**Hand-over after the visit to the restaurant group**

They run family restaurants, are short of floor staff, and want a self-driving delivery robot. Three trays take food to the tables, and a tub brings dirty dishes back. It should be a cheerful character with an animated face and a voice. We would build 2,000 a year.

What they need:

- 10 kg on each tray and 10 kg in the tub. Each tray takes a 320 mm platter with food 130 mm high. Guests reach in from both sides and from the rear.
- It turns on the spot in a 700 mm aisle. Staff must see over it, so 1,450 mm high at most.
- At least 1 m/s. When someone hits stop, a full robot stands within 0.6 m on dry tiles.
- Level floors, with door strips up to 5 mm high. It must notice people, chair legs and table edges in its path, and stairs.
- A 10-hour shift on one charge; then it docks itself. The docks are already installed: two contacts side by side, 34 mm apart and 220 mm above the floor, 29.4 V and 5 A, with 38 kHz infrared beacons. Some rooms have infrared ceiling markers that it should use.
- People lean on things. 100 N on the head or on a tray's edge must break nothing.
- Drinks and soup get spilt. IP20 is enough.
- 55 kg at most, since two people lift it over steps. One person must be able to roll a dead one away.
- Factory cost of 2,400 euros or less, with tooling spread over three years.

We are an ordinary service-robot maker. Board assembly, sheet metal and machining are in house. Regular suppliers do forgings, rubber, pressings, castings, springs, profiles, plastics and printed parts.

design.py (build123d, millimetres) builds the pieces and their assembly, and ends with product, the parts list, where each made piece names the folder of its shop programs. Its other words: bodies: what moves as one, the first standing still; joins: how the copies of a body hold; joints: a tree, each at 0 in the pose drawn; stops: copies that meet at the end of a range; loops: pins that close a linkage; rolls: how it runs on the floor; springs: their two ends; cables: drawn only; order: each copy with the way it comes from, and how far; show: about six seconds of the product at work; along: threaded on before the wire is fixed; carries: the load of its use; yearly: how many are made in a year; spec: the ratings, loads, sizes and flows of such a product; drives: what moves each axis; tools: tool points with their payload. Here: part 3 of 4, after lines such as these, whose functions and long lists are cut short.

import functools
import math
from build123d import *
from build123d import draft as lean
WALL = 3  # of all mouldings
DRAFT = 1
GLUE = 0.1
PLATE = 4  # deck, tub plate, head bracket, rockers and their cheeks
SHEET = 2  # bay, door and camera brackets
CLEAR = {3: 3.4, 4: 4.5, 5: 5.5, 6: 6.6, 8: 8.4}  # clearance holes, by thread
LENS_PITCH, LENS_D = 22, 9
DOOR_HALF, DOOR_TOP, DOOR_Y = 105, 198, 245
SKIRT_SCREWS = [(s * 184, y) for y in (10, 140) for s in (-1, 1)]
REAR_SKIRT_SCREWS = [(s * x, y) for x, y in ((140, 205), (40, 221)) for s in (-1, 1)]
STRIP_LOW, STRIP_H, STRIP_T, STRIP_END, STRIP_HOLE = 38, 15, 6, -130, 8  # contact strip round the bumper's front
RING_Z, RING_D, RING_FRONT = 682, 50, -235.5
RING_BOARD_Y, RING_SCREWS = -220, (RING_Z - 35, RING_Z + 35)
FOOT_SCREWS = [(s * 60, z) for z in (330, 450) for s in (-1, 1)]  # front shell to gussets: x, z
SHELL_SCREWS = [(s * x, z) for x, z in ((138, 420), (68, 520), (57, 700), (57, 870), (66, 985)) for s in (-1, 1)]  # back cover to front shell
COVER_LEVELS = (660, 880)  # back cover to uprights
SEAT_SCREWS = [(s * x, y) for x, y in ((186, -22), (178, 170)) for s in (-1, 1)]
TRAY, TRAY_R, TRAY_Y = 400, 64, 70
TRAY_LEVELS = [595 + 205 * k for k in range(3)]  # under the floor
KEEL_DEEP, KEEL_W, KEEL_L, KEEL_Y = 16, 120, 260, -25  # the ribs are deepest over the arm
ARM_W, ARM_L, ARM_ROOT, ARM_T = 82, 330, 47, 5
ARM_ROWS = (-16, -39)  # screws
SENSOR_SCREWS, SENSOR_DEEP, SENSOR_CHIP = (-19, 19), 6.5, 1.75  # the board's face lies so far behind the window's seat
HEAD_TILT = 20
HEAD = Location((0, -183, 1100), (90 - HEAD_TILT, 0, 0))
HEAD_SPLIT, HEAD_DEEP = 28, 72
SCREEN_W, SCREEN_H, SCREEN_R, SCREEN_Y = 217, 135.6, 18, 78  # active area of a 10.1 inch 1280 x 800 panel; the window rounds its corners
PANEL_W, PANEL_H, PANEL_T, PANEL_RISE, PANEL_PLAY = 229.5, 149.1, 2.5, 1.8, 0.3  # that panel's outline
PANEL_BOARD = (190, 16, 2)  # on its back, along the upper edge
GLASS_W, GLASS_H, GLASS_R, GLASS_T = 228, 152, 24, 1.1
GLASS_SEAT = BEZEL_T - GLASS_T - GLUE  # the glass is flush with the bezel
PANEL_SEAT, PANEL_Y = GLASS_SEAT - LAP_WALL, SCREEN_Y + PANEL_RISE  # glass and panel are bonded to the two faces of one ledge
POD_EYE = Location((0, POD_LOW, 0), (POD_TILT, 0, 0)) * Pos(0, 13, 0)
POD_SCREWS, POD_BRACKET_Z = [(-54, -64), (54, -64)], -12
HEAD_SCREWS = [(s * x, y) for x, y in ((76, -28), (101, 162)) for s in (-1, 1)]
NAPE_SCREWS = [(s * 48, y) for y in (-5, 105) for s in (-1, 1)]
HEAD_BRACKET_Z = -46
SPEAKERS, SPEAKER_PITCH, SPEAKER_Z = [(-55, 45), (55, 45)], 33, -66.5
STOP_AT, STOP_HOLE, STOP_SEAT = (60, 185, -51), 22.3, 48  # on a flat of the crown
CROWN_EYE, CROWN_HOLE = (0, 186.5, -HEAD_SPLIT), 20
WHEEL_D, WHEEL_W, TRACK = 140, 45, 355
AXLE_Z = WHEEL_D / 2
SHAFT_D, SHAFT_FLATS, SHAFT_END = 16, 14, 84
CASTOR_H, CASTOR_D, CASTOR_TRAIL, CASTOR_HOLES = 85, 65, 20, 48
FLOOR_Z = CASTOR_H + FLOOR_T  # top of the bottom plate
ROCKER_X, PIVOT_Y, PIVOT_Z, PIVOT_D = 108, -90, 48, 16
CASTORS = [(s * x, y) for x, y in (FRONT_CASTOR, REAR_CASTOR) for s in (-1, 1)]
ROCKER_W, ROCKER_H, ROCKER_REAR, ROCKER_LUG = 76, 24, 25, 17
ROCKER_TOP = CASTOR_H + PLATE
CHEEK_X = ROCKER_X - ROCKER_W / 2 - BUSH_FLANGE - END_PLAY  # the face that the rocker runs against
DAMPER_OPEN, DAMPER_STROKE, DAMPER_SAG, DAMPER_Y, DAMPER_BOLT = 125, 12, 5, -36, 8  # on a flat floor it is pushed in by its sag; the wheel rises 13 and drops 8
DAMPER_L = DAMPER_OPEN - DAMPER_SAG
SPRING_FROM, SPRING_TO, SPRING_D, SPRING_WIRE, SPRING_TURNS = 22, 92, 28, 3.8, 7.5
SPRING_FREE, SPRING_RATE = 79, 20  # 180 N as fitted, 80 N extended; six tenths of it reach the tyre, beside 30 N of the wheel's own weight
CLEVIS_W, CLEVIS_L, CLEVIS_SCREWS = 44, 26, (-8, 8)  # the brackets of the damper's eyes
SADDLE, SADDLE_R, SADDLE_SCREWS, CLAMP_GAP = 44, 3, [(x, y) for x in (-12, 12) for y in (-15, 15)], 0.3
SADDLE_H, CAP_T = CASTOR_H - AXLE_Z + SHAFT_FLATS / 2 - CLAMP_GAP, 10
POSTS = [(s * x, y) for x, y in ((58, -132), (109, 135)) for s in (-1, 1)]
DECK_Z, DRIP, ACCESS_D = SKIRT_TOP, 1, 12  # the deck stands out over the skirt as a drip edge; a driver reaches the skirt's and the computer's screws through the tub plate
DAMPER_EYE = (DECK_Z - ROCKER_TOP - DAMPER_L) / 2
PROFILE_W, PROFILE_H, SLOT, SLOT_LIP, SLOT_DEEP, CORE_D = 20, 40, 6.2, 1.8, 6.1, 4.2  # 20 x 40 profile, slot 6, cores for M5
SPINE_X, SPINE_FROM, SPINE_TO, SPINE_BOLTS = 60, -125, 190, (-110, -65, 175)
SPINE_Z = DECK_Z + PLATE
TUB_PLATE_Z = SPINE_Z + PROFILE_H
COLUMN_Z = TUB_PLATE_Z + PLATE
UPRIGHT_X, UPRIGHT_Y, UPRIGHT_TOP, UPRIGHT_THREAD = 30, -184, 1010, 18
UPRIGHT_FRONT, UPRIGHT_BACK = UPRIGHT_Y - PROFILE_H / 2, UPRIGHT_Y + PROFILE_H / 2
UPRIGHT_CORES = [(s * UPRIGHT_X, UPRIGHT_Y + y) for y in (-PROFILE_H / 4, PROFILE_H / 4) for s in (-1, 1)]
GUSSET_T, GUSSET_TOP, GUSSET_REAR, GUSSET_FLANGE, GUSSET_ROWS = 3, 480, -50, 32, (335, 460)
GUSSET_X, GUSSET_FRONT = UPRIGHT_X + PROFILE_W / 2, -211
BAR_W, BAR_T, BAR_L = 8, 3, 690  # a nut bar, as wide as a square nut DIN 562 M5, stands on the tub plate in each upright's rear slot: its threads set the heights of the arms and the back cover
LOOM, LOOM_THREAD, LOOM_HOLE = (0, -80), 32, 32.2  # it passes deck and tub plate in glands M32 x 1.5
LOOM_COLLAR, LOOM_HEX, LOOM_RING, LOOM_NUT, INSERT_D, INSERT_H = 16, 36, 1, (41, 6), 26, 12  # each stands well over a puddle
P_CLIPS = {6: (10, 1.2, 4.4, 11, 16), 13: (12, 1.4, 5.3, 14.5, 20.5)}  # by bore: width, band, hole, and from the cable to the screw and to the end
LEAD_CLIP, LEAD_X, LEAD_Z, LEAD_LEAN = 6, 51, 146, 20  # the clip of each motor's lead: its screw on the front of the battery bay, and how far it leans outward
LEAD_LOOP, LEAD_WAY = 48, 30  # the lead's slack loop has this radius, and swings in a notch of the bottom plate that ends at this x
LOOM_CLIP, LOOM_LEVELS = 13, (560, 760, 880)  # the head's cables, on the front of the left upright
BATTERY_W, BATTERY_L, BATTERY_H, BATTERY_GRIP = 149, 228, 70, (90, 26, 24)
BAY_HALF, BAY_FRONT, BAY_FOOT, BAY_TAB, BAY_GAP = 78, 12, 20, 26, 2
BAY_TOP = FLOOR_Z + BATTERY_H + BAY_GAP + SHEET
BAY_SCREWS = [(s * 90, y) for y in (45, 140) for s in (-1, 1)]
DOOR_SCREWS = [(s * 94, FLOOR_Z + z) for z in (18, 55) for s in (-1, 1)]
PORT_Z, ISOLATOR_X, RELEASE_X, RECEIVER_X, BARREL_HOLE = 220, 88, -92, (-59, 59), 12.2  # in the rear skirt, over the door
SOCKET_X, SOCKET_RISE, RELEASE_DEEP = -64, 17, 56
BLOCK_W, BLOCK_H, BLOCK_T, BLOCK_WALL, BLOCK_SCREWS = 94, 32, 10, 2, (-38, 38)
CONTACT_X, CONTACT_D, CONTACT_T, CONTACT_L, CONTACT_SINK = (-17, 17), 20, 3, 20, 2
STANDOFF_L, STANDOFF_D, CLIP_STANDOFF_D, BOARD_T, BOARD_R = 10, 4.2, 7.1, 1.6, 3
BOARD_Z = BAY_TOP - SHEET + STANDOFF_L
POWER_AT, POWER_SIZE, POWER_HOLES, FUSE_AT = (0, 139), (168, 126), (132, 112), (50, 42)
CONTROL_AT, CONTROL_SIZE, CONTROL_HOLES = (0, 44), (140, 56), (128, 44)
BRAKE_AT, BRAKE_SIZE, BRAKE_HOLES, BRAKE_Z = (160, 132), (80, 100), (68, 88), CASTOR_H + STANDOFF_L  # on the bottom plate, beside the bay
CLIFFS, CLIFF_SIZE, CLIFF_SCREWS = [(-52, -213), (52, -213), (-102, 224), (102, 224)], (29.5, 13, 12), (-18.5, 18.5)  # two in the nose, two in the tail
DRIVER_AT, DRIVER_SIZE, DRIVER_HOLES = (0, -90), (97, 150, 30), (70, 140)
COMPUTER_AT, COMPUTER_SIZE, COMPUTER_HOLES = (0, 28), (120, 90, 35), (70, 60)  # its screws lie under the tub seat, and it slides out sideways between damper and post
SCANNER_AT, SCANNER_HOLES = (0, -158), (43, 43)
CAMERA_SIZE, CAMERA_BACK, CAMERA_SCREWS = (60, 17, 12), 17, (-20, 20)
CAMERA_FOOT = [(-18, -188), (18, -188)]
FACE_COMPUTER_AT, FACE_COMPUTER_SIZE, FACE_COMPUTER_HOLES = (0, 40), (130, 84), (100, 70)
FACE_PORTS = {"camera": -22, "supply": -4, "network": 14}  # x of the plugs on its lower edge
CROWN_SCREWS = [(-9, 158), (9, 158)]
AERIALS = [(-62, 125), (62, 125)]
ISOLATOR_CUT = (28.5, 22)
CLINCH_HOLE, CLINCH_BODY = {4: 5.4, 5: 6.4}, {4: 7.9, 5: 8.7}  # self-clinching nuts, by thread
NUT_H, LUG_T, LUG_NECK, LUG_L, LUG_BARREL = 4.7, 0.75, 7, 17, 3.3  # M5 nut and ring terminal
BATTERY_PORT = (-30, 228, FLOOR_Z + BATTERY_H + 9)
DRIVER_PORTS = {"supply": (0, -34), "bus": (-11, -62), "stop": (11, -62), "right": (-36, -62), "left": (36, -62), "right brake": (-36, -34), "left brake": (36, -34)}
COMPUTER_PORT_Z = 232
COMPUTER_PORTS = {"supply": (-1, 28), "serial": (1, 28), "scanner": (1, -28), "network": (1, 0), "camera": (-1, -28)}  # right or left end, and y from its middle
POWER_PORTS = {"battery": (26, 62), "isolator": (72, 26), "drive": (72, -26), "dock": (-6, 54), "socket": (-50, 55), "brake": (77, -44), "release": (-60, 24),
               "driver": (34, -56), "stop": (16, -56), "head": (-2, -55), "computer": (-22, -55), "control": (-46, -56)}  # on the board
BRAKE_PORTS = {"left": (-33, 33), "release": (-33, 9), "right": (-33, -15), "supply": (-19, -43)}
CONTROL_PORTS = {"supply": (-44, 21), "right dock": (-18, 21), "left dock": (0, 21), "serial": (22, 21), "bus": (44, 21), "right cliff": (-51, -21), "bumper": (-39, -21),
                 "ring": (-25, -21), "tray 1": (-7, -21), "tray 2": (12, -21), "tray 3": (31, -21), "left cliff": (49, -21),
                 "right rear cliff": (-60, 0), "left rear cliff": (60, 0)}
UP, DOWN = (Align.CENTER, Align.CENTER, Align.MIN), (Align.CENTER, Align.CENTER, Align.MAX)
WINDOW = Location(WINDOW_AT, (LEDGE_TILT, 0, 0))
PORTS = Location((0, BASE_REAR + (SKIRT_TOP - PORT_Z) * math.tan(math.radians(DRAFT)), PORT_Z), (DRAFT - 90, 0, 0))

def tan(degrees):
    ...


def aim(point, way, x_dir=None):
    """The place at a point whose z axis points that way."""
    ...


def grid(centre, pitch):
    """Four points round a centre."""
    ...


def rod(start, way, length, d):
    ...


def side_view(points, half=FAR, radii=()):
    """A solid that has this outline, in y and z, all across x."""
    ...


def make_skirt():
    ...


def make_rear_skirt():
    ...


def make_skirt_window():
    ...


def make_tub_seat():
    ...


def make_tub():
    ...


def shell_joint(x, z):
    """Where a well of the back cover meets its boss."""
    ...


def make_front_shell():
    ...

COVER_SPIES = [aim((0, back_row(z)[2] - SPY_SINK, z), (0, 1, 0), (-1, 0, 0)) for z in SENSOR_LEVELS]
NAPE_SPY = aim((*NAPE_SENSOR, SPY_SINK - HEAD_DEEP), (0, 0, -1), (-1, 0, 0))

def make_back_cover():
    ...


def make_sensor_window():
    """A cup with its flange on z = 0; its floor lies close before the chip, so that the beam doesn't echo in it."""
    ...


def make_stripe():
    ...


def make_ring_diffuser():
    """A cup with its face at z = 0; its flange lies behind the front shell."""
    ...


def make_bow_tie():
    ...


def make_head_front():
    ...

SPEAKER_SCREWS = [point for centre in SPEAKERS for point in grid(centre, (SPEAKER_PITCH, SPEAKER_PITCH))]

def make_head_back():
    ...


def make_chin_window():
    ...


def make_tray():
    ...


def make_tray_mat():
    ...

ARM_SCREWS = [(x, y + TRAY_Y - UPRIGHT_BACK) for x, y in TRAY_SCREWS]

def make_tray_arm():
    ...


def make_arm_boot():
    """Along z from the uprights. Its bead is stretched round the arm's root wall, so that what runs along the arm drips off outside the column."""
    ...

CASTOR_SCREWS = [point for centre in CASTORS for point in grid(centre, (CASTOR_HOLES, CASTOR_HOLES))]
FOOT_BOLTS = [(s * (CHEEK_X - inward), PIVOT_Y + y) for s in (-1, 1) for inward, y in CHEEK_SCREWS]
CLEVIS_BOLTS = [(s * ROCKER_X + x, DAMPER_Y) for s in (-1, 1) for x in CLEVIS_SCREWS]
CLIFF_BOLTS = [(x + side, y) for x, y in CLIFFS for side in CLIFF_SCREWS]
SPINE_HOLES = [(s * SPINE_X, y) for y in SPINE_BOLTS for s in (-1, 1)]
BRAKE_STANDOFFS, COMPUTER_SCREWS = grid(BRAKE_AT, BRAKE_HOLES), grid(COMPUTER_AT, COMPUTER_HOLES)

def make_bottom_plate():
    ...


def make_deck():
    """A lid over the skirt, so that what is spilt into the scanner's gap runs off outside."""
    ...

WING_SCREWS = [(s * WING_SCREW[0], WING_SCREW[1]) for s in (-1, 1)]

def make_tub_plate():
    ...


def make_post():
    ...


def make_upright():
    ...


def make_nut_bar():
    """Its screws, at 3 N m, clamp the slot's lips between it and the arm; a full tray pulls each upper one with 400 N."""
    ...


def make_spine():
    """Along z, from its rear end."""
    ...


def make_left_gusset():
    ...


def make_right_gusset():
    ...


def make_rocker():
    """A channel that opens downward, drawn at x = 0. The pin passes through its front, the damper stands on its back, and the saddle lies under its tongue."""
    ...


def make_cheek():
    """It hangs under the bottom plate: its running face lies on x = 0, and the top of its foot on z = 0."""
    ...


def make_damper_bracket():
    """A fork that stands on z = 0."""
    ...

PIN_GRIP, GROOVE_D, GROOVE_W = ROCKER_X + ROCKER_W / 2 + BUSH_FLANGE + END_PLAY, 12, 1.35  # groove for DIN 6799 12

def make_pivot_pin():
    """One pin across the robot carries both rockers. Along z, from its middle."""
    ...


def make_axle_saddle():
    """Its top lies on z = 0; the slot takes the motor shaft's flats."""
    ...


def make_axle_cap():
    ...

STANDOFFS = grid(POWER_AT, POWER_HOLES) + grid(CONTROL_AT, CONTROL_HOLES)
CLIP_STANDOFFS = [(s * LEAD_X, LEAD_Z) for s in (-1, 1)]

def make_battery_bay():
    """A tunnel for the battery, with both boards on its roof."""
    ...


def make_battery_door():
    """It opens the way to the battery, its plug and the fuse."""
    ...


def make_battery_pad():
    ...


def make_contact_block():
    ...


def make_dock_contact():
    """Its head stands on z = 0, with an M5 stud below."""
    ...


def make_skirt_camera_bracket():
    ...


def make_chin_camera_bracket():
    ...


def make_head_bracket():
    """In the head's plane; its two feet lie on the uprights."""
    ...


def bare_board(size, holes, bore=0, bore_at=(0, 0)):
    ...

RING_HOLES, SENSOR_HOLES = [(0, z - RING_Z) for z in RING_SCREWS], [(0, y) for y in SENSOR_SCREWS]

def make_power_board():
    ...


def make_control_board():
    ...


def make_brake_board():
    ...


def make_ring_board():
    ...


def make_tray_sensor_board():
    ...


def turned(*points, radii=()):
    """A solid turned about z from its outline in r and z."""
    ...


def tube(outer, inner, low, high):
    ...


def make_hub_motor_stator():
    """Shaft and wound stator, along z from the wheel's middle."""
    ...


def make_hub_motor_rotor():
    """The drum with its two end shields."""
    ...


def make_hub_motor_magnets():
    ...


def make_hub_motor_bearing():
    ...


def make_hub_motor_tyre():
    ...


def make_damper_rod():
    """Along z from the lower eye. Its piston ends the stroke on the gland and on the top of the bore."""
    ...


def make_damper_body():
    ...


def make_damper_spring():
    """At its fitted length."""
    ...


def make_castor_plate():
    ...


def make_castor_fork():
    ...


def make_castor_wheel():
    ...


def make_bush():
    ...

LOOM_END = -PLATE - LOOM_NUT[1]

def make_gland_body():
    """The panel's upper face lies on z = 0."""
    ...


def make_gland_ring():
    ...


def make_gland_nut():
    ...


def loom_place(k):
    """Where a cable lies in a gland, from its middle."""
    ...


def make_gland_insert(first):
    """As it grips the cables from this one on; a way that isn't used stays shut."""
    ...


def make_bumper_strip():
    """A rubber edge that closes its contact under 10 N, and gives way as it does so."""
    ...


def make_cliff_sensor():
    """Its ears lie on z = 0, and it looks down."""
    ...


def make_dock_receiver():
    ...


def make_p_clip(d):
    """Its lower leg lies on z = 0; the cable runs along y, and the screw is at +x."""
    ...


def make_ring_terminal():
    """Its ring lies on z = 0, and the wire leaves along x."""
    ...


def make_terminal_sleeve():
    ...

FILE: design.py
def make_battery():
    """From its front face, lying on z = 0."""
    (wide, high, deep), low = BATTERY_GRIP, 16
    with BuildPart() as battery:
        Box(BATTERY_W, BATTERY_L, BATTERY_H, align=(Align.CENTER, Align.MIN, Align.MIN))
        fillet(battery.edges(), 3)
        with Locations(Vector(BATTERY_PORT) - (0, BAY_FRONT + SHEET, FLOOR_Z - 5)):
            Box(16, 12, 15, align=DOWN)  # strain relief of its lead
        add(side_view([(BATTERY_L - deep, low), (BATTERY_L, low), (BATTERY_L, low + high), (BATTERY_L - 6, low + high), (BATTERY_L - 6, low + high + 14),
                       (BATTERY_L - deep, low + high + 14)], wide / 2), mode=Mode.SUBTRACT)  # a handle for four fingers
    return battery.part


def make_motor_driver():
    w, l, h = DRIVER_SIZE
    with BuildPart() as driver:
        Box(w, l, 3, align=UP)
        Box(w, l - 22, h - 8, align=UP)
        with Locations(*grid((0, 0), DRIVER_HOLES)):
            Hole(CLEAR[4] / 2)
        with Locations(*[(x, y - DRIVER_AT[1], 0) for x, y in DRIVER_PORTS.values()]):
            Box(20, 12, h, align=UP)  # keyed plugs
        with Locations((0, -25, h - 8)):
            with GridLocations(9, 0, 5, 1):
                Box(2, 70, 8, align=UP)
    return driver.part


def make_navigation_computer():
    """Its tapped lid lies on z = 0."""
    w, l, h = COMPUTER_SIZE
    with BuildPart() as computer:
        Box(w - 12, l, h, align=DOWN)
        fillet(computer.edges().filter_by(Axis.Z), 5)
        with Locations(*[(s * (w / 2 - 6), y, COMPUTER_PORT_Z - DECK_Z) for s, y in COMPUTER_PORTS.values()]):
            Box(12, 14, 10)  # keyed plugs
        with Locations(*grid((0, 0), COMPUTER_HOLES)):
            Hole(4 / 2, 8)
    return computer.part


def make_laser_scanner():
    with BuildPart() as scanner:
        Box(56, 56, 16, align=UP)
        fillet(scanner.edges().filter_by(Axis.Z), 6)
        add(turned((0, 0), (23, 0), (22, 35), (0, 35), radii=[(2, 3)]))  # the beam turns inside this hood
        with Locations(*grid((0, 0), SCANNER_HOLES)):
            Cylinder(3 / 2, 8, align=UP, mode=Mode.SUBTRACT)
    return scanner.part


def make_depth_camera():
    """Behind a window whose outer face lies on z = 0."""
    with BuildPart() as camera:
        with Locations((0, 0, -CAMERA_BACK)):
            Box(*CAMERA_SIZE, align=UP)
        fillet(camera.edges().filter_by(Axis.Z), 3)
        with Locations(*[(x, 0, -CAMERA_BACK) for x in CAMERA_SCREWS]):
            Cylinder(3 / 2, 6, align=UP, mode=Mode.SUBTRACT)
        with Locations((0, 0, CAMERA_SIZE[2] - CAMERA_BACK)):
            with GridLocations(LENS_PITCH, 0, 3, 1):
                Cylinder(LENS_D / 2 - 1, 2, mode=Mode.SUBTRACT)
    return camera.part


def make_ceiling_camera():
    """In the head's plane; its lens looks straight up."""
    up, floor = Vector(0, math.cos(math.radians(HEAD_TILT)), math.sin(math.radians(HEAD_TILT))), HEAD_BRACKET_Z + PLATE
    with BuildPart() as camera:
        with Locations((0, CROWN_SCREWS[0][1] + 4, floor)):
            Box(26, 20, 19, align=UP)
        add(rod(Vector(CROWN_EYE) - up * 20, up, 24, 14))
        add(rod(Vector(CROWN_EYE) + up * 3, up, 2, 10), mode=Mode.SUBTRACT)
        add([rod((x, y, floor), (0, 0, 1), 6, 3) for x, y in CROWN_SCREWS], mode=Mode.SUBTRACT)
    return camera.part


DISPLAY_BACK, DISPLAY_PLUG = PANEL_SEAT - GLUE - PANEL_T, (PANEL_H - PANEL_BOARD[1]) / 2 - 2


def make_display():
    with BuildPart() as display:
        with Locations((0, 0, DISPLAY_BACK)):
            Box(PANEL_W, PANEL_H, PANEL_T, align=UP)
        with Locations((0, DISPLAY_PLUG, DISPLAY_BACK)):
            Box(*PANEL_BOARD, align=DOWN)
    return display.part


def make_cover_glass():
    with BuildPart() as glass:
        with BuildSketch():
            RectangleRounded(GLASS_W, GLASS_H, GLASS_R)
        extrude(amount=GLASS_T)
        chamfer(glass.edges().group_by(Axis.Z)[-1], 0.3)
    return glass.part


def make_face_computer():
    w, l = FACE_COMPUTER_SIZE
    with BuildPart() as computer:
        add(bare_board(FACE_COMPUTER_SIZE, grid((0, 0), FACE_COMPUTER_HOLES)))
        with Locations((-10, 5, BOARD_T)):
            with GridLocations(5, 0, 8, 1):
                Box(2, 38, 10, align=UP)  # heat sink
            Box(40, 38, 3, align=UP)
        with Locations(*[(x, 6 - l / 2, BOARD_T) for x in FACE_PORTS.values()], (32, l / 2 - 6, BOARD_T), *[(s * (w / 2 - 7), 5, BOARD_T) for s in (-1, 1)], (32, 10, BOARD_T), (32, -12, BOARD_T)):
            Box(14, 12, 8, align=UP)  # keyed plugs
    return computer.part


def make_speaker():
    """The flange's front lies on z = 0, and the sound goes to +z."""
    with BuildPart() as speaker:
        with BuildSketch():
            RectangleRounded(40, 40, 3.5)
            Circle(16, mode=Mode.SUBTRACT)
            with GridLocations(SPEAKER_PITCH, SPEAKER_PITCH, 2, 2):
                Circle(1.6, mode=Mode.SUBTRACT)
        extrude(amount=-0.8)
        add(turned((0, -18.8), (15, -18.8), (15, -8.8), (16.5, -8.8), (17.9, -0.8), (17.9, 1), (14, 1), (5.6, -4.5), (0, -3)))
    return speaker.part


def make_aerial():
    with BuildPart() as aerial:
        Box(36, 14, 0.5, align=UP)
    return aerial.part


def make_stop_body():
    with BuildPart() as body:
        add(turned((0, -13), (11, -13), (11, 0), (14.75, 0), (14.75, 11), (9.2, 11), (9.2, 5), (0, 5), radii=[(4, 1.2)]))
    return body.part


def make_stop_head():
    return turned((0, 10.2), (9, 10.2), (9, 20), (20, 20), (20, 39), (0, 39), radii=[(3, 1.5), (4, 9.5)])


def make_stop_nut():
    with BuildPart() as nut:
        add(tube(29, 22, -8, -2))
        with PolarLocations(14.5, 12):
            Cylinder(1.45, 30, mode=Mode.SUBTRACT)
    return nut.part


def make_stop_contacts():
    with BuildPart() as contacts:
        with Locations((0, 0, -13)):
            Box(29.5, 29.5, 6, align=DOWN)
        fillet(contacts.edges().filter_by(Axis.Z), 2)
        with Locations((-5, 0, -19), (5, 0, -19)):
            Box(9.7, 38, 28, align=DOWN)
        with Locations(*[(x, y, -39) for x, y in grid((0, 0), (10, 38))]):
            Box(4.5, 12, 4.5, mode=Mode.SUBTRACT)  # wire entries
    return contacts.part


def make_release_body():
    return turned((0, -13), (11, -13), (11, 0), (14.75, 0), (14.75, 3), (9.2, 3), (9.2, -5), (0, -5), radii=[(4, 1.2)])


def make_release_knob():
    """It stands out less than the dock contacts."""
    with BuildPart() as knob:
        add(turned((0, -4.9), (9.1, -4.9), (9.1, 3.2), (12, 3.2), (12, 4.2), (0, 4.2)))
        with BuildSketch(Plane.XY.offset(4.2)):
            SlotOverall(23, 6, rotation=90)
        extrude(amount=6)
    return knob.part


def make_release_contacts():
    with BuildPart() as contacts:
        with Locations((0, 0, -RELEASE_DEEP)):
            Box(28, 28, RELEASE_DEEP - 13, align=UP)
        fillet(contacts.edges().filter_by(Axis.Z), 6)
    return contacts.part


def make_start_body():
    with BuildPart() as body:
        add(turned((0, -30), (10, -30), (10, -16), (11, -16), (11, 0), (12.5, 0), (12.5, 1.4), (11.7, 2.2), (8.6, 2.2), (8.6, -3.4), (0, -3.4)))
        with Locations(*[(x, 0, -30) for x in (-5.5, 0, 5.5)]):
            Box(0.5, 2.8, 7, align=DOWN)
    return body.part


def make_start_button():
    return turned((0, -0.3), (8.5, -0.3), (8.5, 2.5), (0, 2.5), radii=[(2, 0.25)])


def hexagon(across, bore, low, high):
    with BuildPart() as nut:
        with BuildSketch(Plane.XY.offset(low)):
            RegularPolygon(across / 2, 6, major_radius=False)
            Circle(bore / 2, mode=Mode.SUBTRACT)
        extrude(amount=high - low)
    return nut.part


def make_isolator_housing():
    l, w = ISOLATOR_CUT
    with BuildPart() as housing:
        Box(31, 25, 2.2, align=UP)
        fillet(housing.edges().filter_by(Axis.Z), 1)
        Box(l - 0.3, w - 0.3, 17, align=DOWN)
        with BuildSketch(Plane.XZ):  # snap wedges
            Polygon((l / 2 - 0.2, 0.5 - WALL), (l / 2 + 0.55, -1.4 - WALL), (l / 2 - 0.2, -11), align=None)
            mirror(about=Plane.YZ)
        extrude(amount=4.8, both=True)
        with Locations((0, 0, -5.6)):
            Box(l - 2.3, w - 1.7, 10, align=UP, mode=Mode.SUBTRACT)
        add(rod((0, 0.4 - w / 2, 1.1), (0, 1, 0), w - 0.8, 1.3), mode=Mode.SUBTRACT)
        with Locations(*[(x, y, -17) for x, y in grid((5, 0), (10, 11))]):
            Box(0.8, 6.3, 9, align=DOWN)
    return housing.part


def make_isolator_rocker():
    r, w = ISOLATOR_CUT[0] / 2 - 1.3, ISOLATOR_CUT[1]
    with BuildPart() as rocker:
        with BuildSketch(Plane.XZ):
            with Locations(Location((0, 1.1), 8)):
                Circle(r)
                Polygon((0, 1.4), (-r, 3.2), (-r, -2), (r, -2), (r, 3.2), align=None, mode=Mode.INTERSECT)
        extrude(amount=w / 2 - 1, both=True)
        add(rod((0, 0.45 - w / 2, 1.1), (0, 1, 0), w - 0.9, 1.2))
    return rocker.part


def make_charge_socket():
    with BuildPart() as socket:
        add(turned((0, -14), (6, -14), (6, 0), (6.9, 0), (6.9, 1.5), (6.4, 2), (3.15, 2), (3.15, -8), (1.2, -8), (1.2, 1), (0, 1)))
        with Locations(*[(0, y, -14) for y in (-4, 0, 4)]):
            Box(2.2, 0.4, 4.5, align=DOWN)
    return socket.part


def make_slot_nut():
    """Its shoulders lie on z = 0, under the slot's lips; the slot runs along x."""
    half = [(2.9, 1), (2.9, 0), (5, 0), (5, -1.8), (3.2, -3.6)]
    with BuildPart() as nut:
        add(side_view([*[(-y, z) for y, z in half], *reversed(half)], 6))
        Hole(5 / 2)
        with Locations((4.3, 0, SLOT_LIP + 1 - SLOT_DEEP)):
            Sphere(1)  # sprung ball: it holds the nut where it is set
    return nut.part


HEADS = {"ISO4762": {4: (7, 4), 5: (8.5, 5), 6: (10, 6)}, "ISO7380": {3: (5.7, 1.65), 4: (7.6, 2.2), 5: (9.5, 2.75), 6: (10.5, 3.3), 8: (14, 4.4)}, "TAPPING": {2.9: (5.5, 2.4), 4.2: (8, 3.5)}}


@functools.cache
def make_screw(name):
    """A screw by its name: its head stands on z = 0."""
    kind, size = name.split()
    d, length = map(float, size.lstrip("M").split("x"))
    across, high = HEADS[kind][d]
    r, tip = across / 2, [(0.1 * d, -length), (d / 2, 0.8 * d - length)] if kind == "TAPPING" else [(0.4 * d, -length), (d / 2, 0.1 * d - length)]
    top = {"ISO4762": [(r, 0.9 * high), (0.9 * r, high)], "ISO7380": [(r, 0.15 * high), (0.9 * r, 0.4 * high), (0.42 * r, high)], "TAPPING": [(r, 0.58 * high), (0.65 * r, high)]}[kind]
    with BuildPart() as screw:
        add(turned((0, -length), *tip, (d / 2, 0), (r, 0), *top, (0, high)))
        with BuildSketch(Plane.XY.offset(high)):
            if kind == "TAPPING":
                Rectangle(d, 0.22 * d)
                Rectangle(0.22 * d, d)
            else:
                RegularPolygon((0.4 if kind == "ISO4762" else 0.3) * d, 6, major_radius=False)
        extrude(amount=-0.55 * high, mode=Mode.SUBTRACT)
    return screw.part


def make_lock_nut():
    with BuildPart() as nut:
        add(hexagon(13, DAMPER_BOLT, 0, 6.8))
        add(turned((4, 6.8), (6.1, 6.8), (5.2, 9.2), (4, 9.2)))
    return nut.part


def make_clinch_nut(d):
    shank, body = CLINCH_HOLE[d] / 2, CLINCH_BODY[d] / 2
    return turned((d / 2, -0.9), (shank, -0.9), (shank, 0), (body, 0), (body, 2), (d / 2, 2))


def make_washer():
    return tube(9, 4.3, 0, 0.8)


def make_e_clip():
    with BuildPart() as clip:
        with BuildSketch():
            Circle(11.5)
            Circle(GROOVE_D / 2, mode=Mode.SUBTRACT)
            Rectangle(12, 0.85 * GROOVE_D, align=(Align.MIN, Align.CENTER), mode=Mode.SUBTRACT)
        extrude(amount=1.3)
    return clip.part


def make_start_nut():
    return hexagon(25, 22, -5, -2)


def make_socket_nut():
    return hexagon(14, 12, -WALL - 4.3, -WALL)


def make_contact_nut():
    return hexagon(8, 5, 0, NUT_H)


def make_standoff():
    return tube(STANDOFF_D, 3, 0, STANDOFF_L)


def make_clip_standoff():
    return tube(CLIP_STANDOFF_D, 4, 0, STANDOFF_L)


# ---------------------------------------------------------------- places

SIDES = {"right": -1, "left": 1}
ABOVE, BELOW, AHEAD, BEHIND, ACROSS = (0, 0, 1), (0, 0, -1), (0, -1, 0), (0, 1, 0), (1, 0, 0)
WHEELS = [aim((s * TRACK / 2, 0, AXLE_Z), (s, 0, 0), BEHIND) for s in SIDES.values()]
DAMPERS = [Location((s * ROCKER_X, DAMPER_Y, ROCKER_TOP + DAMPER_EYE)) for s in SIDES.values()]
DAMPER_EYES = [(s, DAMPER_Y, z) for s in SIDES.values() for z in (ROCKER_TOP + DAMPER_EYE, DECK_Z - DAMPER_EYE)]
SWIVELS = [Location((x, y, CASTOR_H), (0, 0, -90)) for x, y in CASTORS]
ARMS = [Location((0, UPRIGHT_BACK, level - KEEL_DEEP)) for level in TRAY_LEVELS]
GLANDS = [Location((*LOOM, z)) for z in (SPINE_Z, COLUMN_Z)]
SPIES = [*COVER_SPIES, HEAD * NAPE_SPY]
SENSORS = [place * Pos(0, 0, -SENSOR_DEEP - BOARD_T) for place in SPIES]
RING, RING_BOARD = aim((0, RING_FRONT, RING_Z), AHEAD, ACROSS), aim((0, RING_BOARD_Y + BOARD_T, RING_Z), AHEAD, ACROSS)

STOP, CHIN = HEAD * Location(STOP_AT, (-90 - DRAFT, 0, 90)), HEAD * POD_EYE
ISOLATOR, RELEASE, BLOCK, *RECEIVERS = (PORTS * Pos(x, 0, 0) for x in (ISOLATOR_X, RELEASE_X, 0, *RECEIVER_X))
SOCKET = PORTS * Pos(SOCKET_X, -SOCKET_RISE, 0)
FACE_COMPUTER_Z, FACE_STANDOFFS = HEAD_BRACKET_Z + STANDOFF_L, grid(FACE_COMPUTER_AT, FACE_COMPUTER_HOLES)
GUSSET_BOLTS = [(s, y, z) for s in SIDES.values() for _, y in UPRIGHT_CORES[::2] for z in GUSSET_ROWS]
ROOT_BOLTS = [(s * UPRIGHT_X, z) for z in ARM_ROWS for s in SIDES.values()]
LEAD_CLIPS = [aim((s * LEAD_X, BAY_FRONT + SHEET - STANDOFF_L, LEAD_Z), AHEAD, (s, 0, -tan(LEAD_LEAN))) * Pos(-P_CLIPS[LEAD_CLIP][3], 0, 0) for s in SIDES.values()]
LOOM_CLIPS = [aim((UPRIGHT_X - P_CLIPS[LOOM_CLIP][3], UPRIGHT_FRONT, z), AHEAD, ACROSS) for z in LOOM_LEVELS]
LUGS = [BLOCK * aim((x, 0, -NUT_H), BELOW, (0, 1, 0)) for x in CONTACT_X]
COVER_BOLTS = [(s * UPRIGHT_X, z) for z in COVER_LEVELS for s in SIDES.values()]


def clip_seat(d):
    """Where a screw's head meets a P-clip."""
    return Pos(P_CLIPS[d][3], 0, 2 * P_CLIPS[d][1])


def root_face(z):
    """Where a screw's head meets the drafted inside of an arm's root."""
    return ARM_T + (z + WALL + HEADS["ISO4762"][5][0] / 2) * tan(DRAFT) - 0.03


if __name__ == "__main__":
    stator, rotor, magnets, bearing, tyre = make_hub_motor_stator(), make_hub_motor_rotor(), make_hub_motor_magnets(), make_hub_motor_bearing(), make_hub_motor_tyre()
    rocker, cheek, bush, pin, clip, saddle, cap = make_rocker(), make_cheek(), make_bush(), make_pivot_pin(), make_e_clip(), make_axle_saddle(), make_axle_cap()
    piston, damper, spring, lock_nut, clevis = make_damper_rod(), make_damper_body(), make_damper_spring(), make_lock_nut(), make_damper_bracket()
    castor_plate, castor_fork, castor_wheel = make_castor_plate(), make_castor_fork(), make_castor_wheel()
    post, spine, upright, slot_nut, standoff, washer = make_post(), make_spine(), make_upright(), make_slot_nut(), make_standoff(), make_washer()
    clinch_m4, clinch_m5, clip_standoff, nut_bar, boot = make_clinch_nut(4), make_clinch_nut(5), make_clip_standoff(), make_nut_bar(), make_arm_boot()
    gland, gland_ring, gland_nut, panel_nut = make_gland_body(), make_gland_ring(), make_gland_nut(), make_stop_nut()
    lead_clip, loom_clip, lug, sleeve = make_p_clip(LEAD_CLIP), make_p_clip(LOOM_CLIP), make_ring_terminal(), make_terminal_sleeve()
    arm, tray, mat, sensor, spy = make_tray_arm(), make_tray(), make_tray_mat(), make_tray_sensor_board(), make_sensor_window()
    cliff, receiver, socket_nut = make_cliff_sensor(), make_dock_receiver(), make_socket_nut()
    camera, speaker, aerial, contact, contact_nut = make_depth_camera(), make_speaker(), make_aerial(), make_dock_contact(), make_contact_nut()
    m3x6, m3x8, m3x10, m4x8, m4x10 = (make_screw("ISO7380 " + size) for size in ("M3x6", "M3x8", "M3x10", "M4x8", "M4x10"))
    m5x8, m5x12, m5x16, m5x20, m5x55 = (make_screw("ISO7380 " + size) for size in ("M5x8", "M5x12", "M5x16", "M5x20", "M5x55"))
    m6x8, m6x10, m6x12, m6x16, m8x55 = (make_screw("ISO7380 " + size) for size in ("M6x8", "M6x10", "M6x12", "M6x16", "M8x55"))
    m5x10, m6x20 = make_screw("ISO4762 M5x10"), make_screw("ISO4762 M6x20")
    st42x16, st29x95, st29x65 = (make_screw("TAPPING " + size) for size in ("4.2x16", "2.9x9.5", "2.9x6.5"))
    assembly = Compound(children=[
        make_bottom_plate(),  # Bottom plate-1
        *[place * castor_plate for place in SWIVELS],  # Castor plate
        *[place * castor_fork for place in SWIVELS],  # Castor fork
        *[place * castor_wheel for place in SWIVELS],  # Castor wheel
        *[aim((x, y, CASTOR_H - 2), BELOW) * m6x8 for x, y in CASTOR_SCREWS],  # Castor screw
        *[place * gland for place in GLANDS],  # Gland body
        *[place * gland_ring for place in GLANDS],  # Gland ring
        *[place * gland_nut for place in GLANDS],  # Gland nut
        GLANDS[0] * make_gland_insert(0),  # Deck gland insert-1
        GLANDS[1] * make_gland_insert(1),  # Column gland insert-1
        *[Location((s * ROCKER_X, 0, 0)) * rocker for s in SIDES.values()],  # Rocker
        *[aim((s * ROCKER_X + way * ROCKER_W / 2, PIVOT_Y, PIVOT_Z), (way, 0, 0)) * bush for s in SIDES.values() for way in (-1, 1)],  # Bush
        *[Location((s * CHEEK_X, PIVOT_Y, CASTOR_H), (0, 0, 90 + 90 * s)) * cheek for s in SIDES.values()],  # Cheek
        *[aim((x, y, CASTOR_H - PLATE), BELOW) * m6x10 for x, y in FOOT_BOLTS],  # Cheek screw
        aim((0, PIVOT_Y, PIVOT_Z), ACROSS) * pin,  # Pivot pin-1
        *[aim((s * PIN_GRIP, PIVOT_Y, PIVOT_Z), (s, 0, 0), ABOVE) * clip for s in SIDES.values()],  # Pin clip
        *[Location((s * ROCKER_X, 0, CASTOR_H)) * saddle for s in SIDES.values()],  # Axle saddle
        *[Location((s * ROCKER_X, 0, AXLE_Z - SHAFT_FLATS / 2 - CAP_T)) * cap for s in SIDES.values()],  # Axle cap
        *[aim((s * ROCKER_X + x, y, AXLE_Z - SHAFT_FLATS / 2 - CAP_T), BELOW) * m6x20 for s in SIDES.values() for x, y in SADDLE_SCREWS],  # Cap screw
        *[Location((s * ROCKER_X + x, y, ROCKER_TOP)) * m6x12 for s in SIDES.values() for x, y in SADDLE_SCREWS],  # Saddle screw
        *[place * stator for place in WHEELS],  # Motor stator
        *[place * rotor for place in WHEELS],  # Motor rotor
        *[place * magnets for place in WHEELS],  # Motor magnets
        *[place * Pos(0, 0, z) * bearing for place in WHEELS for z in (-20, 8)],  # Motor bearing
        *[place * tyre for place in WHEELS],  # Tyre
        *[place * piston for place in DAMPERS],  # Damper rod
        *[place * damper for place in DAMPERS],  # Damper body
        *[place * Pos(0, 0, SPRING_FROM) * spring for place in DAMPERS],  # Damper spring
        *[aim((s * ROCKER_X, DAMPER_Y, z), way, ACROSS) * clevis for z, way in ((ROCKER_TOP, ABOVE), (DECK_Z, BELOW)) for s in SIDES.values()],  # Damper bracket
        *[aim((x, y, z), way) * m5x8 for z, way in ((CASTOR_H, BELOW), (SPINE_Z, ABOVE)) for x, y in CLEVIS_BOLTS],  # Bracket screw
        *[aim((s * (ROCKER_X + CLEVIS_W / 2), y, z), (s, 0, 0)) * m8x55 for s, y, z in DAMPER_EYES[::2]],  # Lower damper bolt
        *[aim((s * (ROCKER_X - CLEVIS_W / 2), y, z), (-s, 0, 0)) * lock_nut for s, y, z in DAMPER_EYES[::2]],  # Lower damper nut
        *[aim((s * (ROCKER_X + CLEVIS_W / 2), y, z), (s, 0, 0)) * m8x55 for s, y, z in DAMPER_EYES[1::2]],  # Upper damper bolt
        *[aim((s * (ROCKER_X - CLEVIS_W / 2), y, z), (-s, 0, 0)) * lock_nut for s, y, z in DAMPER_EYES[1::2]],  # Upper damper nut
        *[Location((x, y, FLOOR_Z)) * post for x, y in POSTS],  # Post
        *[aim((x, y, z), way) * m6x16 for z, way in ((CASTOR_H, BELOW), (SPINE_Z, ABOVE)) for x, y in POSTS],  # Post screw
        Location((*DRIVER_AT, FLOOR_Z)) * make_motor_driver(),  # Motor driver-1
        *[Location((x, y, FLOOR_Z + 3)) * m4x8 for x, y in grid(DRIVER_AT, DRIVER_HOLES)],  # Driver screw
        make_skirt_camera_bracket(),  # Skirt camera bracket-1
        *[Location((x, y, FLOOR_Z + SHEET)) * m4x8 for x, y in CAMERA_FOOT],  # Camera foot screw
        *[place * camera for place in (WINDOW, CHIN)],  # Depth camera
        *[place * aim((x, 0, -CAMERA_BACK - SHEET), BELOW) * m3x6 for place in (WINDOW, CHIN) for x in CAMERA_SCREWS],  # Camera screw
        *[Location((x, y, FLOOR_Z)) * cliff for x, y in CLIFFS],  # Cliff sensor
        *[Location((x, y, FLOOR_Z + 1.5)) * m3x6 for x, y in CLIFF_BOLTS],  # Cliff sensor screw
        make_battery_bay(),  # Battery bay-1
        *[aim((x, BAY_FRONT + SHEET, z), AHEAD) * clip_standoff for x, z in CLIP_STANDOFFS],  # Clip standoff
        *[place * lead_clip for place in LEAD_CLIPS],  # Lead clip
        *[place * clip_seat(LEAD_CLIP) * m4x8 for place in LEAD_CLIPS],  # Lead clip screw
        *[aim((x, DOOR_Y - SHEET, z), AHEAD) * clinch_m4 for x, z in DOOR_SCREWS],  # Door nut
        *[Location((x, y, FLOOR_Z + SHEET)) * m4x8 for x, y in BAY_SCREWS],  # Bay screw
        *[Location((x, y, BAY_TOP - SHEET)) * standoff for x, y in STANDOFFS],  # Bay standoff
        Location((*POWER_AT, BOARD_Z)) * make_power_board(),  # Power board-1
        Location((*CONTROL_AT, BOARD_Z)) * make_control_board(),  # Control board-1
        *[Location((x, y, BOARD_Z + BOARD_T)) * m3x6 for x, y in STANDOFFS],  # Board screw
        *[Location((x, y, CASTOR_H)) * standoff for x, y in BRAKE_STANDOFFS],  # Brake standoff
        Location((*BRAKE_AT, BRAKE_Z)) * make_brake_board(),  # Brake board-1
        *[Location((x, y, BRAKE_Z + BOARD_T)) * m3x6 for x, y in BRAKE_STANDOFFS],  # Brake board screw
        Location((0, BAY_FRONT + SHEET, FLOOR_Z)) * make_battery(),  # Battery-1
        make_battery_door(),  # Battery door-1
        aim((0, DOOR_Y, FLOOR_Z + BATTERY_H / 2), AHEAD, ACROSS) * make_battery_pad(),  # Battery pad-1
        *[aim((x, DOOR_Y + SHEET, z), BEHIND) * m4x8 for x, z in DOOR_SCREWS],  # Door screw
        BLOCK * make_contact_block(),  # Contact block-1
        *[BLOCK * aim((x, 0, -WALL), BELOW) * st29x95 for x in BLOCK_SCREWS],  # Block screw
        *[BLOCK * Pos(x, 0, BLOCK_T - CONTACT_SINK) * contact for x in CONTACT_X],  # Dock contact
        *[place * Pos(0, 0, z) * contact_nut for z in (-NUT_H, LUG_T) for place in LUGS],  # Contact nut
        *[place * lug for place in LUGS],  # Ring terminal
        *[place * sleeve for place in LUGS],  # Terminal sleeve
        ISOLATOR * make_isolator_housing(),  # Isolator housing-1
        ISOLATOR * make_isolator_rocker(),  # Isolator rocker-1
        RELEASE * make_release_body(),  # Release switch body-1
        RELEASE * make_release_knob(),  # Release switch knob-1
        RELEASE * Pos(0, 0, 2 - WALL) * panel_nut,  # Release switch nut-1
        RELEASE * make_release_contacts(),  # Release switch contacts-1
        SOCKET * make_charge_socket(),  # Charge socket-1
        SOCKET * socket_nut,  # Socket nut-1
        *[place * receiver for place in RECEIVERS],  # Dock receiver
        *[place * socket_nut for place in RECEIVERS],  # Receiver nut
        make_deck(),  # Deck-1
        *[aim((x, y, DECK_Z), BELOW) * clinch_m5 for x, y in SPINE_HOLES],  # Clinch nut
        Location((*SCANNER_AT, SPINE_Z)) * make_laser_scanner(),  # Laser scanner-1
        *[aim((x, y, DECK_Z), BELOW) * m3x10 for x, y in grid(SCANNER_AT, SCANNER_HOLES)],  # Scanner screw
        Location((*COMPUTER_AT, DECK_Z)) * make_navigation_computer(),  # Navigation computer-1
        *[Location((x, y, SPINE_Z)) * m4x10 for x, y in COMPUTER_SCREWS],  # Computer screw
        make_skirt(),  # Skirt-1
        WINDOW * Pos(0, 0, GLUE) * make_skirt_window(),  # Skirt window-1
        make_bumper_strip(),  # Bumper strip-1
        make_rear_skirt(),  # Rear skirt-1
        *[Location((x, y, SPINE_Z)) * st42x16 for x, y in SKIRT_SCREWS + REAR_SKIRT_SCREWS],  # Skirt screw
        *[aim((s * SPINE_X, SPINE_TO, SPINE_Z + PROFILE_H / 2), AHEAD, ACROSS) * spine for s in SIDES.values()],  # Spine
        make_tub_plate(),  # Tub plate-1
        *[Location((x, y, COLUMN_Z + GUSSET_T * (y < GUSSET_REAR))) * m5x55 for x, y in SPINE_HOLES],  # Spine bolt
        *[Location((s * UPRIGHT_X, UPRIGHT_Y, COLUMN_Z)) * upright for s in SIDES.values()],  # Upright
        *[aim((x, y, TUB_PLATE_Z), BELOW) * m5x20 for x, y in UPRIGHT_CORES],  # Upright screw
        *[Location((s * UPRIGHT_X, UPRIGHT_BACK - SLOT_LIP - BAR_T / 2, COLUMN_Z)) * nut_bar for s in SIDES.values()],  # Nut bar
        *[place * loom_clip for place in LOOM_CLIPS],  # Loom clip
        *[place * Location((P_CLIPS[LOOM_CLIP][3], 0, -SLOT_LIP), (0, 0, 90)) * slot_nut for place in LOOM_CLIPS],  # Loom clip nut
        *[place * clip_seat(LOOM_CLIP) * m5x8 for place in LOOM_CLIPS],  # Loom clip screw
        make_right_gusset(),  # Right gusset-1
        make_left_gusset(),  # Left gusset-1
        *[aim((s * (GUSSET_X - SLOT_LIP), y, z), (s, 0, 0), ABOVE) * slot_nut for s, y, z in GUSSET_BOLTS],  # Gusset nut
        *[aim((s * (GUSSET_X + GUSSET_T), y, z), (s, 0, 0)) * m5x8 for s, y, z in GUSSET_BOLTS],  # Gusset screw
        make_front_shell(),  # Front shell-1
        *[aim((x, GUSSET_FRONT + GUSSET_T, z), BEHIND) * st42x16 for x, z in FOOT_SCREWS],  # Foot screw
        *[Location((x, y, COLUMN_Z + WALL)) * m4x8 for x, y in WING_SCREWS],  # Wing screw
        make_stripe(),  # Stripe-1
        make_bow_tie(),  # Bow tie-1
        RING * make_ring_diffuser(),  # Ring diffuser-1
        RING * make_start_body(),  # Start button body-1
        RING * make_start_button(),  # Start button-1
        RING * make_start_nut(),  # Start button nut-1
        RING_BOARD * make_ring_board(),  # Ring board-1
        *[RING_BOARD * aim((x, y, 0), BELOW) * st29x95 for x, y in RING_HOLES],  # Ring board screw
        make_back_cover(),  # Back cover-1
        *[aim((x, shell_joint(x, z) + WALL, z), BEHIND) * st42x16 for x, z in SHELL_SCREWS],  # Shell screw
        *[aim((x, UPRIGHT_BACK + WALL, z), BEHIND) * m5x8 for x, z in COVER_BOLTS],  # Cover screw
        make_tub_seat(),  # Tub seat-1
        *[Location((x, y, COLUMN_Z + WALL)) * washer for x, y in SEAT_SCREWS],  # Seat washer
        *[Location((x, y, COLUMN_Z + WALL + 0.8)) * m4x8 for x, y in SEAT_SCREWS],  # Seat screw
        make_tub(),  # Tub-1
        *[place * arm for place in ARMS],  # Tray arm
        *[place * aim((0, 0, -ARM_ROOT / 2), BEHIND, (-1, 0, 0)) * boot for place in ARMS],  # Arm boot
        *[place * aim((x, root_face(z), z), BEHIND) * m5x10 for place in ARMS for x, z in ROOT_BOLTS],  # Arm screw
        *[place * sensor for place in SENSORS],  # Tray sensor board
        *[place * aim((x, y, 0), BELOW) * st29x65 for place in SENSORS for x, y in SENSOR_HOLES],  # Sensor screw
        *[place * Pos(0, 0, GLUE) * spy for place in SPIES],  # Sensor window
        *[Location((0, TRAY_Y, level)) * tray for level in TRAY_LEVELS],  # Tray
        *[place * Pos(x, y, WALL) * m5x12 for place in ARMS for x, y in ARM_SCREWS],  # Tray screw
        *[Location((0, TRAY_Y, level + WALL)) * mat for level in TRAY_LEVELS],  # Tray mat
        HEAD * make_head_bracket(),  # Head bracket-1
        *[Location((x, y, UPRIGHT_TOP + PLATE)) * m5x16 for x, y in UPRIGHT_CORES[:2]],  # Neck screw
        *[HEAD * Pos(x, y, HEAD_BRACKET_Z) * standoff for x, y in FACE_STANDOFFS],  # Head standoff
        HEAD * Pos(*FACE_COMPUTER_AT, FACE_COMPUTER_Z) * make_face_computer(),  # Face computer-1
        *[HEAD * Pos(x, y, FACE_COMPUTER_Z + BOARD_T) * m3x6 for x, y in FACE_STANDOFFS],  # Face computer screw
        HEAD * make_ceiling_camera(),  # Ceiling camera-1
        *[HEAD * aim((x, y, HEAD_BRACKET_Z), BELOW) * m3x8 for x, y in CROWN_SCREWS],  # Crown screw
        HEAD * make_head_back(),  # Head back-1
        *[HEAD * Pos(x, y, HEAD_BRACKET_Z + PLATE) * st42x16 for x, y in NAPE_SCREWS],  # Nape screw
        *[HEAD * aim((x, y, SPEAKER_Z + 3), BELOW) * speaker for x, y in SPEAKERS],  # Speaker
        *[HEAD * Pos(x, y, SPEAKER_Z + 3.8) * st29x65 for x, y in SPEAKER_SCREWS],  # Speaker screw
        *[HEAD * Pos(x, y, WALL - HEAD_DEEP) * aerial for x, y in AERIALS],  # Aerial
        STOP * make_stop_body(),  # Stop button body-1
        STOP * make_stop_head(),  # Stop button head-1
        STOP * Pos(0, 0, 2 - WALL) * panel_nut,  # Stop button nut-1
        STOP * make_stop_contacts(),  # Stop button contacts-1
        HEAD * make_head_front(),  # Head front-1
        *[HEAD * aim((x, y, -HEAD_SPLIT - WALL), BELOW) * st42x16 for x, y in HEAD_SCREWS],  # Head screw
        HEAD * Pos(0, PANEL_Y, 0) * make_display(),  # Display-1
        HEAD * Pos(0, SCREEN_Y, GLASS_SEAT + GLUE) * make_cover_glass(),  # Cover glass-1
        CHIN * Pos(0, 0, GLUE) * make_chin_window(),  # Chin window-1
        HEAD * make_chin_camera_bracket(),  # Chin camera bracket-1
        *[HEAD * aim((x, y, POD_BRACKET_Z - SHEET), BELOW) * st29x95 for x, y in POD_SCREWS],  # Pod screw
    ])


# ---------------------------------------------------------------- product

def at(place, x=0, y=0, z=0):
    """A point of a placed piece, in the product."""
    return [round(v, 3) for v in (place * Pos(x, y, z)).position]


def way(place, x=0, y=0, z=1):
    """A direction of a placed piece, in the product."""
    return [round(v, 5) for v in (place * Pos(x, y, z)).position - place.position]


def copies(name, count, group=0):
    """The first so many copies of a piece, or a later group of as many."""
    return [f"{name}-{count * group + k + 1}" for k in range(count)]


def made(name, material, finish):
    return {name: {"folder": name.lower().replace(" ", "_"), "material": material, "finish": finish}}


def bought(name, what, material, finish, grams, **words):
    return {name: {"bought": what, "material": material, "finish": finish, "grams": grams, **words}}


def standard(what, *names):
    return {name: {"bought": what} for name in names}


def thread(male, d, pitch, start, end):
    return {"male": male, "d": d, "pitch": pitch, "from": list(start), "to": list(end)}


def tapped(d, pitch, points, start, end):
    return [thread(False, d, pitch, (x, y, start), (x, y, end)) for x, y in points]


def put(names, side=ABOVE, travel=60):
    return {"put": [names] if isinstance(names, str) else names, "from": list(side), "travel": travel}


def group(name, first, *steps):
    return {"group": name, "steps": [{"put": [first]}, *steps]}


def fit_gland(k):
    return [put(f"Gland ring-{k}"), put(f"Gland body-{k}"), put(f"Gland nut-{k}", BELOW)]


def cable(d, points, finish="black rubber", starts_on="chassis", loop=0):
    """A cable along straight runs, with a bend of a good three diameters at each corner; the first bend may be a slack loop of a larger radius."""
    points = [Vector(*p) for p in points]
    ways = [(b - a).normalized() for a, b in zip(points, points[1:])]
    through = [(points[0], ways[0])]
    for k, (corner, a, b) in enumerate(zip(points[1:], ways, ways[1:])):
        reach = (loop if loop and k == 0 else 3.3 * d) * tan(a.get_angle(b) / 2)
        through += [(corner - a * reach, a), (corner + b * reach, b)]
    through.append((points[-1], ways[-1]))
    return {"d": d, "finish": finish, "through": [["chassis" if k > 1 else starts_on, [round(v, 2) for v in p], [round(v, 3) for v in w]] for k, (p, w) in enumerate(through)]}


def rise(port, z):
    """From a plug straight up to this height."""
    return [port, (*tuple(port)[:2], z)]


def loom(place, z, *lane):
    """From this height up through both glands, at one of the places round their inserts, and into a lane between the uprights."""
    x, y, _ = Vector(LOOM) + loom_place(place)
    return [(x, y, z), *([(x, y, COLUMN_Z + 40 + y - LOOM[1]), (*lane, COLUMN_Z + 150)] if lane else [])]


def in_clip(place, d, x=0, y=0, z=0):
    """A point in a P-clip's bore."""
    return at(place, x, y, P_CLIPS[d][1] + d / 2 + z)


def motor_lead(side, clip):
    """Out of the hollow shaft, round its slack loop, up through the clip and over to the driver."""
    low, high = (in_clip(clip, LEAD_CLIP, y=(z - at(clip)[2]) / way(clip, 0, 1, 0)[2]) for z in (AXLE_Z, LEAD_Z + 42))
    return cable(LEAD_CLIP, [(SIDES[side] * SHAFT_END, 0, AXLE_Z), low, high, *rise(DRIVER[side], high[2])[::-1]], starts_on=side + " rocker", loop=LEAD_LOOP)


def up_column(place, lane, z):
    """The loom's way to the neck, in one of the four lanes through its clips."""
    x, y, _ = in_clip(LOOM_CLIPS[0], LOOM_CLIP, lane[0], 0, lane[1])
    return [*loom(place, z, x - 6, y), (x - 6, y, LOOM_LEVELS[0] - 60), (x, y, LOOM_LEVELS[0] - 20), (x, y, LOOM_LEVELS[-1] + 15), (x - 6, y + 8, LOOM_LEVELS[-1] + 50),
            (x - 6, y + 36, UPRIGHT_TOP - 20)]


def rocker_angle(length):
    """The rocker's angle when the damper has this length between its eyes."""
    low, top = (math.hypot(DAMPER_Y - PIVOT_Y, z - PIVOT_Z) for _, _, z in DAMPER_EYES[:2])
    opening = lambda side: math.degrees(math.acos((low ** 2 + top ** 2 - side ** 2) / (2 * low * top)))
    return round(opening(DAMPER_L) - opening(length), 2)


def hop(start, end, z):
    """From one upright plug over to another, at this height."""
    return [*rise(start, z), *rise(end, z)[::-1]]


def from_computer(name, z):
    """Out of one of the navigation computer's plugs, and down to this height."""
    plug, bend = COMPUTER[name]
    return [plug, *rise(bend, z)]


def in_head(*points):
    return [at(HEAD, *p) for p in points]


def face_plug(name, start):
    """Up the head from this height into one of the face computer's lower plugs."""
    return in_head((FACE_PORTS[name], start, PLUG_Z), (FACE_PORTS[name], PLUG_Y, PLUG_Z))


POWER = {name: (POWER_AT[0] + x, POWER_AT[1] + y, BOARD_Z + BOARD_T) for name, (x, y) in POWER_PORTS.items()}
CONTROL = {name: (CONTROL_AT[0] + x, CONTROL_AT[1] + y, BOARD_Z + BOARD_T) for name, (x, y) in CONTROL_PORTS.items()}
BRAKE = {name: (BRAKE_AT[0] + x, BRAKE_AT[1] + y, BRAKE_Z + BOARD_T) for name, (x, y) in BRAKE_PORTS.items()}
DRIVER = {name: (x, y, FLOOR_Z + DRIVER_SIZE[2]) for name, (x, y) in DRIVER_PORTS.items()}
COMPUTER = {name: [(s * (COMPUTER_SIZE[0] / 2 + out), COMPUTER_AT[1] + y, COMPUTER_PORT_Z) for out in (0, 20)] for name, (s, y) in COMPUTER_PORTS.items()}
PLUG_Z, PLUG_Y = FACE_COMPUTER_Z + BOARD_T + 4, FACE_COMPUTER_AT[1] - FACE_COMPUTER_SIZE[1] / 2  # the face computer's lower plugs
LANES = grid((0, 0), (5.2, 5.2))
FACE_OUT, FACE_IN = way(HEAD), way(HEAD, z=-1)

WHITE, BLACK = "#f0d8c0 plastic", "black plastic"
STEEL, ZINC = "mild steel S235", "zinc steel"
MOTOR = "hub servo motor 5.5 inch with tyre, brushless, 24 V 150 W, 5 N m, encoder 1024 lines, windings 0.5 ohm at most, IP54"
DAMPER = f"coil-over damper {DAMPER_OPEN} between eyes when extended, {DAMPER_STROKE} stroke with end stops, spring {SPRING_RATE} N/mm and {SPRING_FREE} free, with sleeves for M8"
CASTOR = "swivel castor, top plate 60 x 60, 65 x 20 rubber, 85 high, 50 kg"
STOP_BUTTON = "emergency stop button 22 mm, 40 mm head, twist release, 2 NC"
START_BUTTON = "panel push button 22 mm, momentary, flush, 5 A"
ROCKER_SWITCH = "rectangular rocker switch 31 x 25, cut-out 28.5 x 22, 2-pole, 16 A"
RELEASE_SWITCH = "miniature rotary cam switch 10 A, 2 positions 0-1, 5-pole, central fixing 22 mm, flat knob"
GLAND = "multi-cable gland M32 x 1.5, low, with slit insert for 8 cables of 3 to 5 mm, nylon, IP65"
BARREL_SOCKET = "charging socket for a 5.5 x 2.5 barrel plug, with switch contact, M12 neck, 30 V 5 A"
RECEIVER = "infrared receiver for a dock's beacons, 38 kHz, M12 neck, 3.3 V 0.01 W"
LUG = "crimp ring terminal M5, red, 0.5-1.5 mm2"
SLOT_NUT = ("T-slot nut for 20 mm profile, slot 6, M5, slide-in, with sprung ball, steel", "mild steel", ZINC, 2.5)

pieces = {
    **made("Skirt", "ABS", WHITE), **made("Rear skirt", "ABS", WHITE), **made("Tub seat", "ABS", WHITE), **made("Front shell", "ABS", WHITE), **made("Back cover", "ABS", BLACK),
    **made("Head front", "ABS", BLACK), **made("Head back", "ABS", BLACK), **made("Tub", "PP", BLACK), **made("Tray", "ABS", BLACK),
    **made("Tray mat", "silicone", "#9fb4cc plastic"), **made("Tray arm", "aluminium A380", "black paint"), **made("Bow tie", "ABS", BLACK),
    **made("Stripe", "PC", BLACK), **made("Ring diffuser", "PC", "#d9a0f0 plastic"), **made("Skirt window", "PC", BLACK), **made("Chin window", "PC", BLACK), **made("Sensor window", "PC", BLACK),
    **made("Bottom plate", STEEL, "black paint"), **made("Deck", "aluminium 5052-H32", "black paint"), **made("Tub plate", STEEL, "black paint"),
    **made("Post", "free-cutting steel 11SMnPb30", ZINC), **made("Pivot pin", "stainless steel 303", "stainless steel"),
    **made("Spine", "aluminium 6063-T6", "black paint"), **made("Upright", "aluminium 6063-T6", "aluminium"), **made("Nut bar", STEEL, ZINC), **made("Arm boot", "rubber NBR", "black rubber"),
    **made("Left gusset", STEEL, ZINC), **made("Right gusset", STEEL, ZINC), **made("Rocker", STEEL, ZINC), **made("Cheek", STEEL, ZINC),
    **made("Axle saddle", "aluminium 6061-T6", "aluminium"), **made("Axle cap", STEEL, ZINC), **made("Damper bracket", STEEL, ZINC),
    **made("Battery bay", STEEL, ZINC), **made("Battery door", STEEL, "#f0d8c0 paint"), **made("Battery pad", "foam", "black foam"),
    **made("Contact block", "PC-ABS V0", BLACK), **made("Dock contact", "brass C360", "nickel"),
    **made("Skirt camera bracket", STEEL, ZINC), **made("Chin camera bracket", STEEL, ZINC), **made("Head bracket", STEEL, ZINC),
    **made("Power board", "FR4", "green"), **made("Control board", "FR4", "green"), **made("Brake board", "FR4", "green"),
    **made("Ring board", "FR4", "white"), **made("Tray sensor board", "FR4", "black"),

    **bought("Motor stator", MOTOR, "steel", "copper", 1250), **bought("Motor rotor", MOTOR, "aluminium", "black paint", 620),
    **bought("Motor magnets", MOTOR, "steel", "nickel", 300), **bought("Motor bearing", MOTOR, "steel", "steel", 40), **bought("Tyre", MOTOR, "polyurethane", "dark grey rubber", 250),
    **bought("Damper rod", DAMPER, "steel", "chrome", 80), **bought("Damper body", DAMPER, "aluminium", "black paint", 70), **bought("Damper spring", DAMPER, "spring steel", "red paint", 22),
    **bought("Castor plate", CASTOR, ZINC, ZINC, 86), **bought("Castor fork", CASTOR, ZINC, ZINC, 105), **bought("Castor wheel", CASTOR, "rubber", "grey", 55),
    **bought("Bush", "flanged plain bush 16 x 18 x 7, flange 24, plastic", "acetal (POM)", "grey plastic", 0.8),
    **bought("Gland body", GLAND, "pa6", BLACK, 10, threads=[thread(True, LOOM_THREAD, 1.5, (0, 0, LOOM_RING), (0, 0, LOOM_END))]),
    **bought("Gland nut", GLAND, "pa6", BLACK, 4.5, threads=tapped(LOOM_THREAD, 1.5, [(0, 0)], -PLATE, LOOM_END)), **bought("Gland ring", GLAND, "rubber NBR", "black rubber", 0.3),
    **bought("Deck gland insert", GLAND, "rubber NBR", "black rubber", 6.5), **bought("Column gland insert", GLAND, "rubber NBR", "black rubber", 6.6),
    **bought("Lead clip", "nylon P-clip 6 mm, 10 wide, M4, black", "pa6", BLACK, 0.65), **bought("Loom clip", "nylon P-clip 13 mm, 12 wide, M5, black", "pa6", BLACK, 1.43),
    **bought("Ring terminal", LUG, "copper, tinned", "tin", 0.51), **bought("Terminal sleeve", LUG, "pvc", "red plastic", 0.08),
    **bought("Bumper strip", f"safety contact edge {STRIP_H} x {STRIP_T}, self-adhesive, with end resistor 8k2 and lead, cut to length", "rubber EPDM", "black rubber", 42),
    **bought("Cliff sensor", "infrared distance sensor 40 to 300 mm, 5 V 0.06 W", "ABS", BLACK, 4),
    **bought("Dock receiver", RECEIVER, "PC", BLACK, 4, threads=[thread(True, 12, 1, (0, 0, -22), (0, 0, 0))]),
    **bought("Receiver nut", RECEIVER, "brass, nickel-plated", "nickel", 2.1, threads=tapped(12, 1, [(0, 0)], -WALL - 4.3, -WALL)),
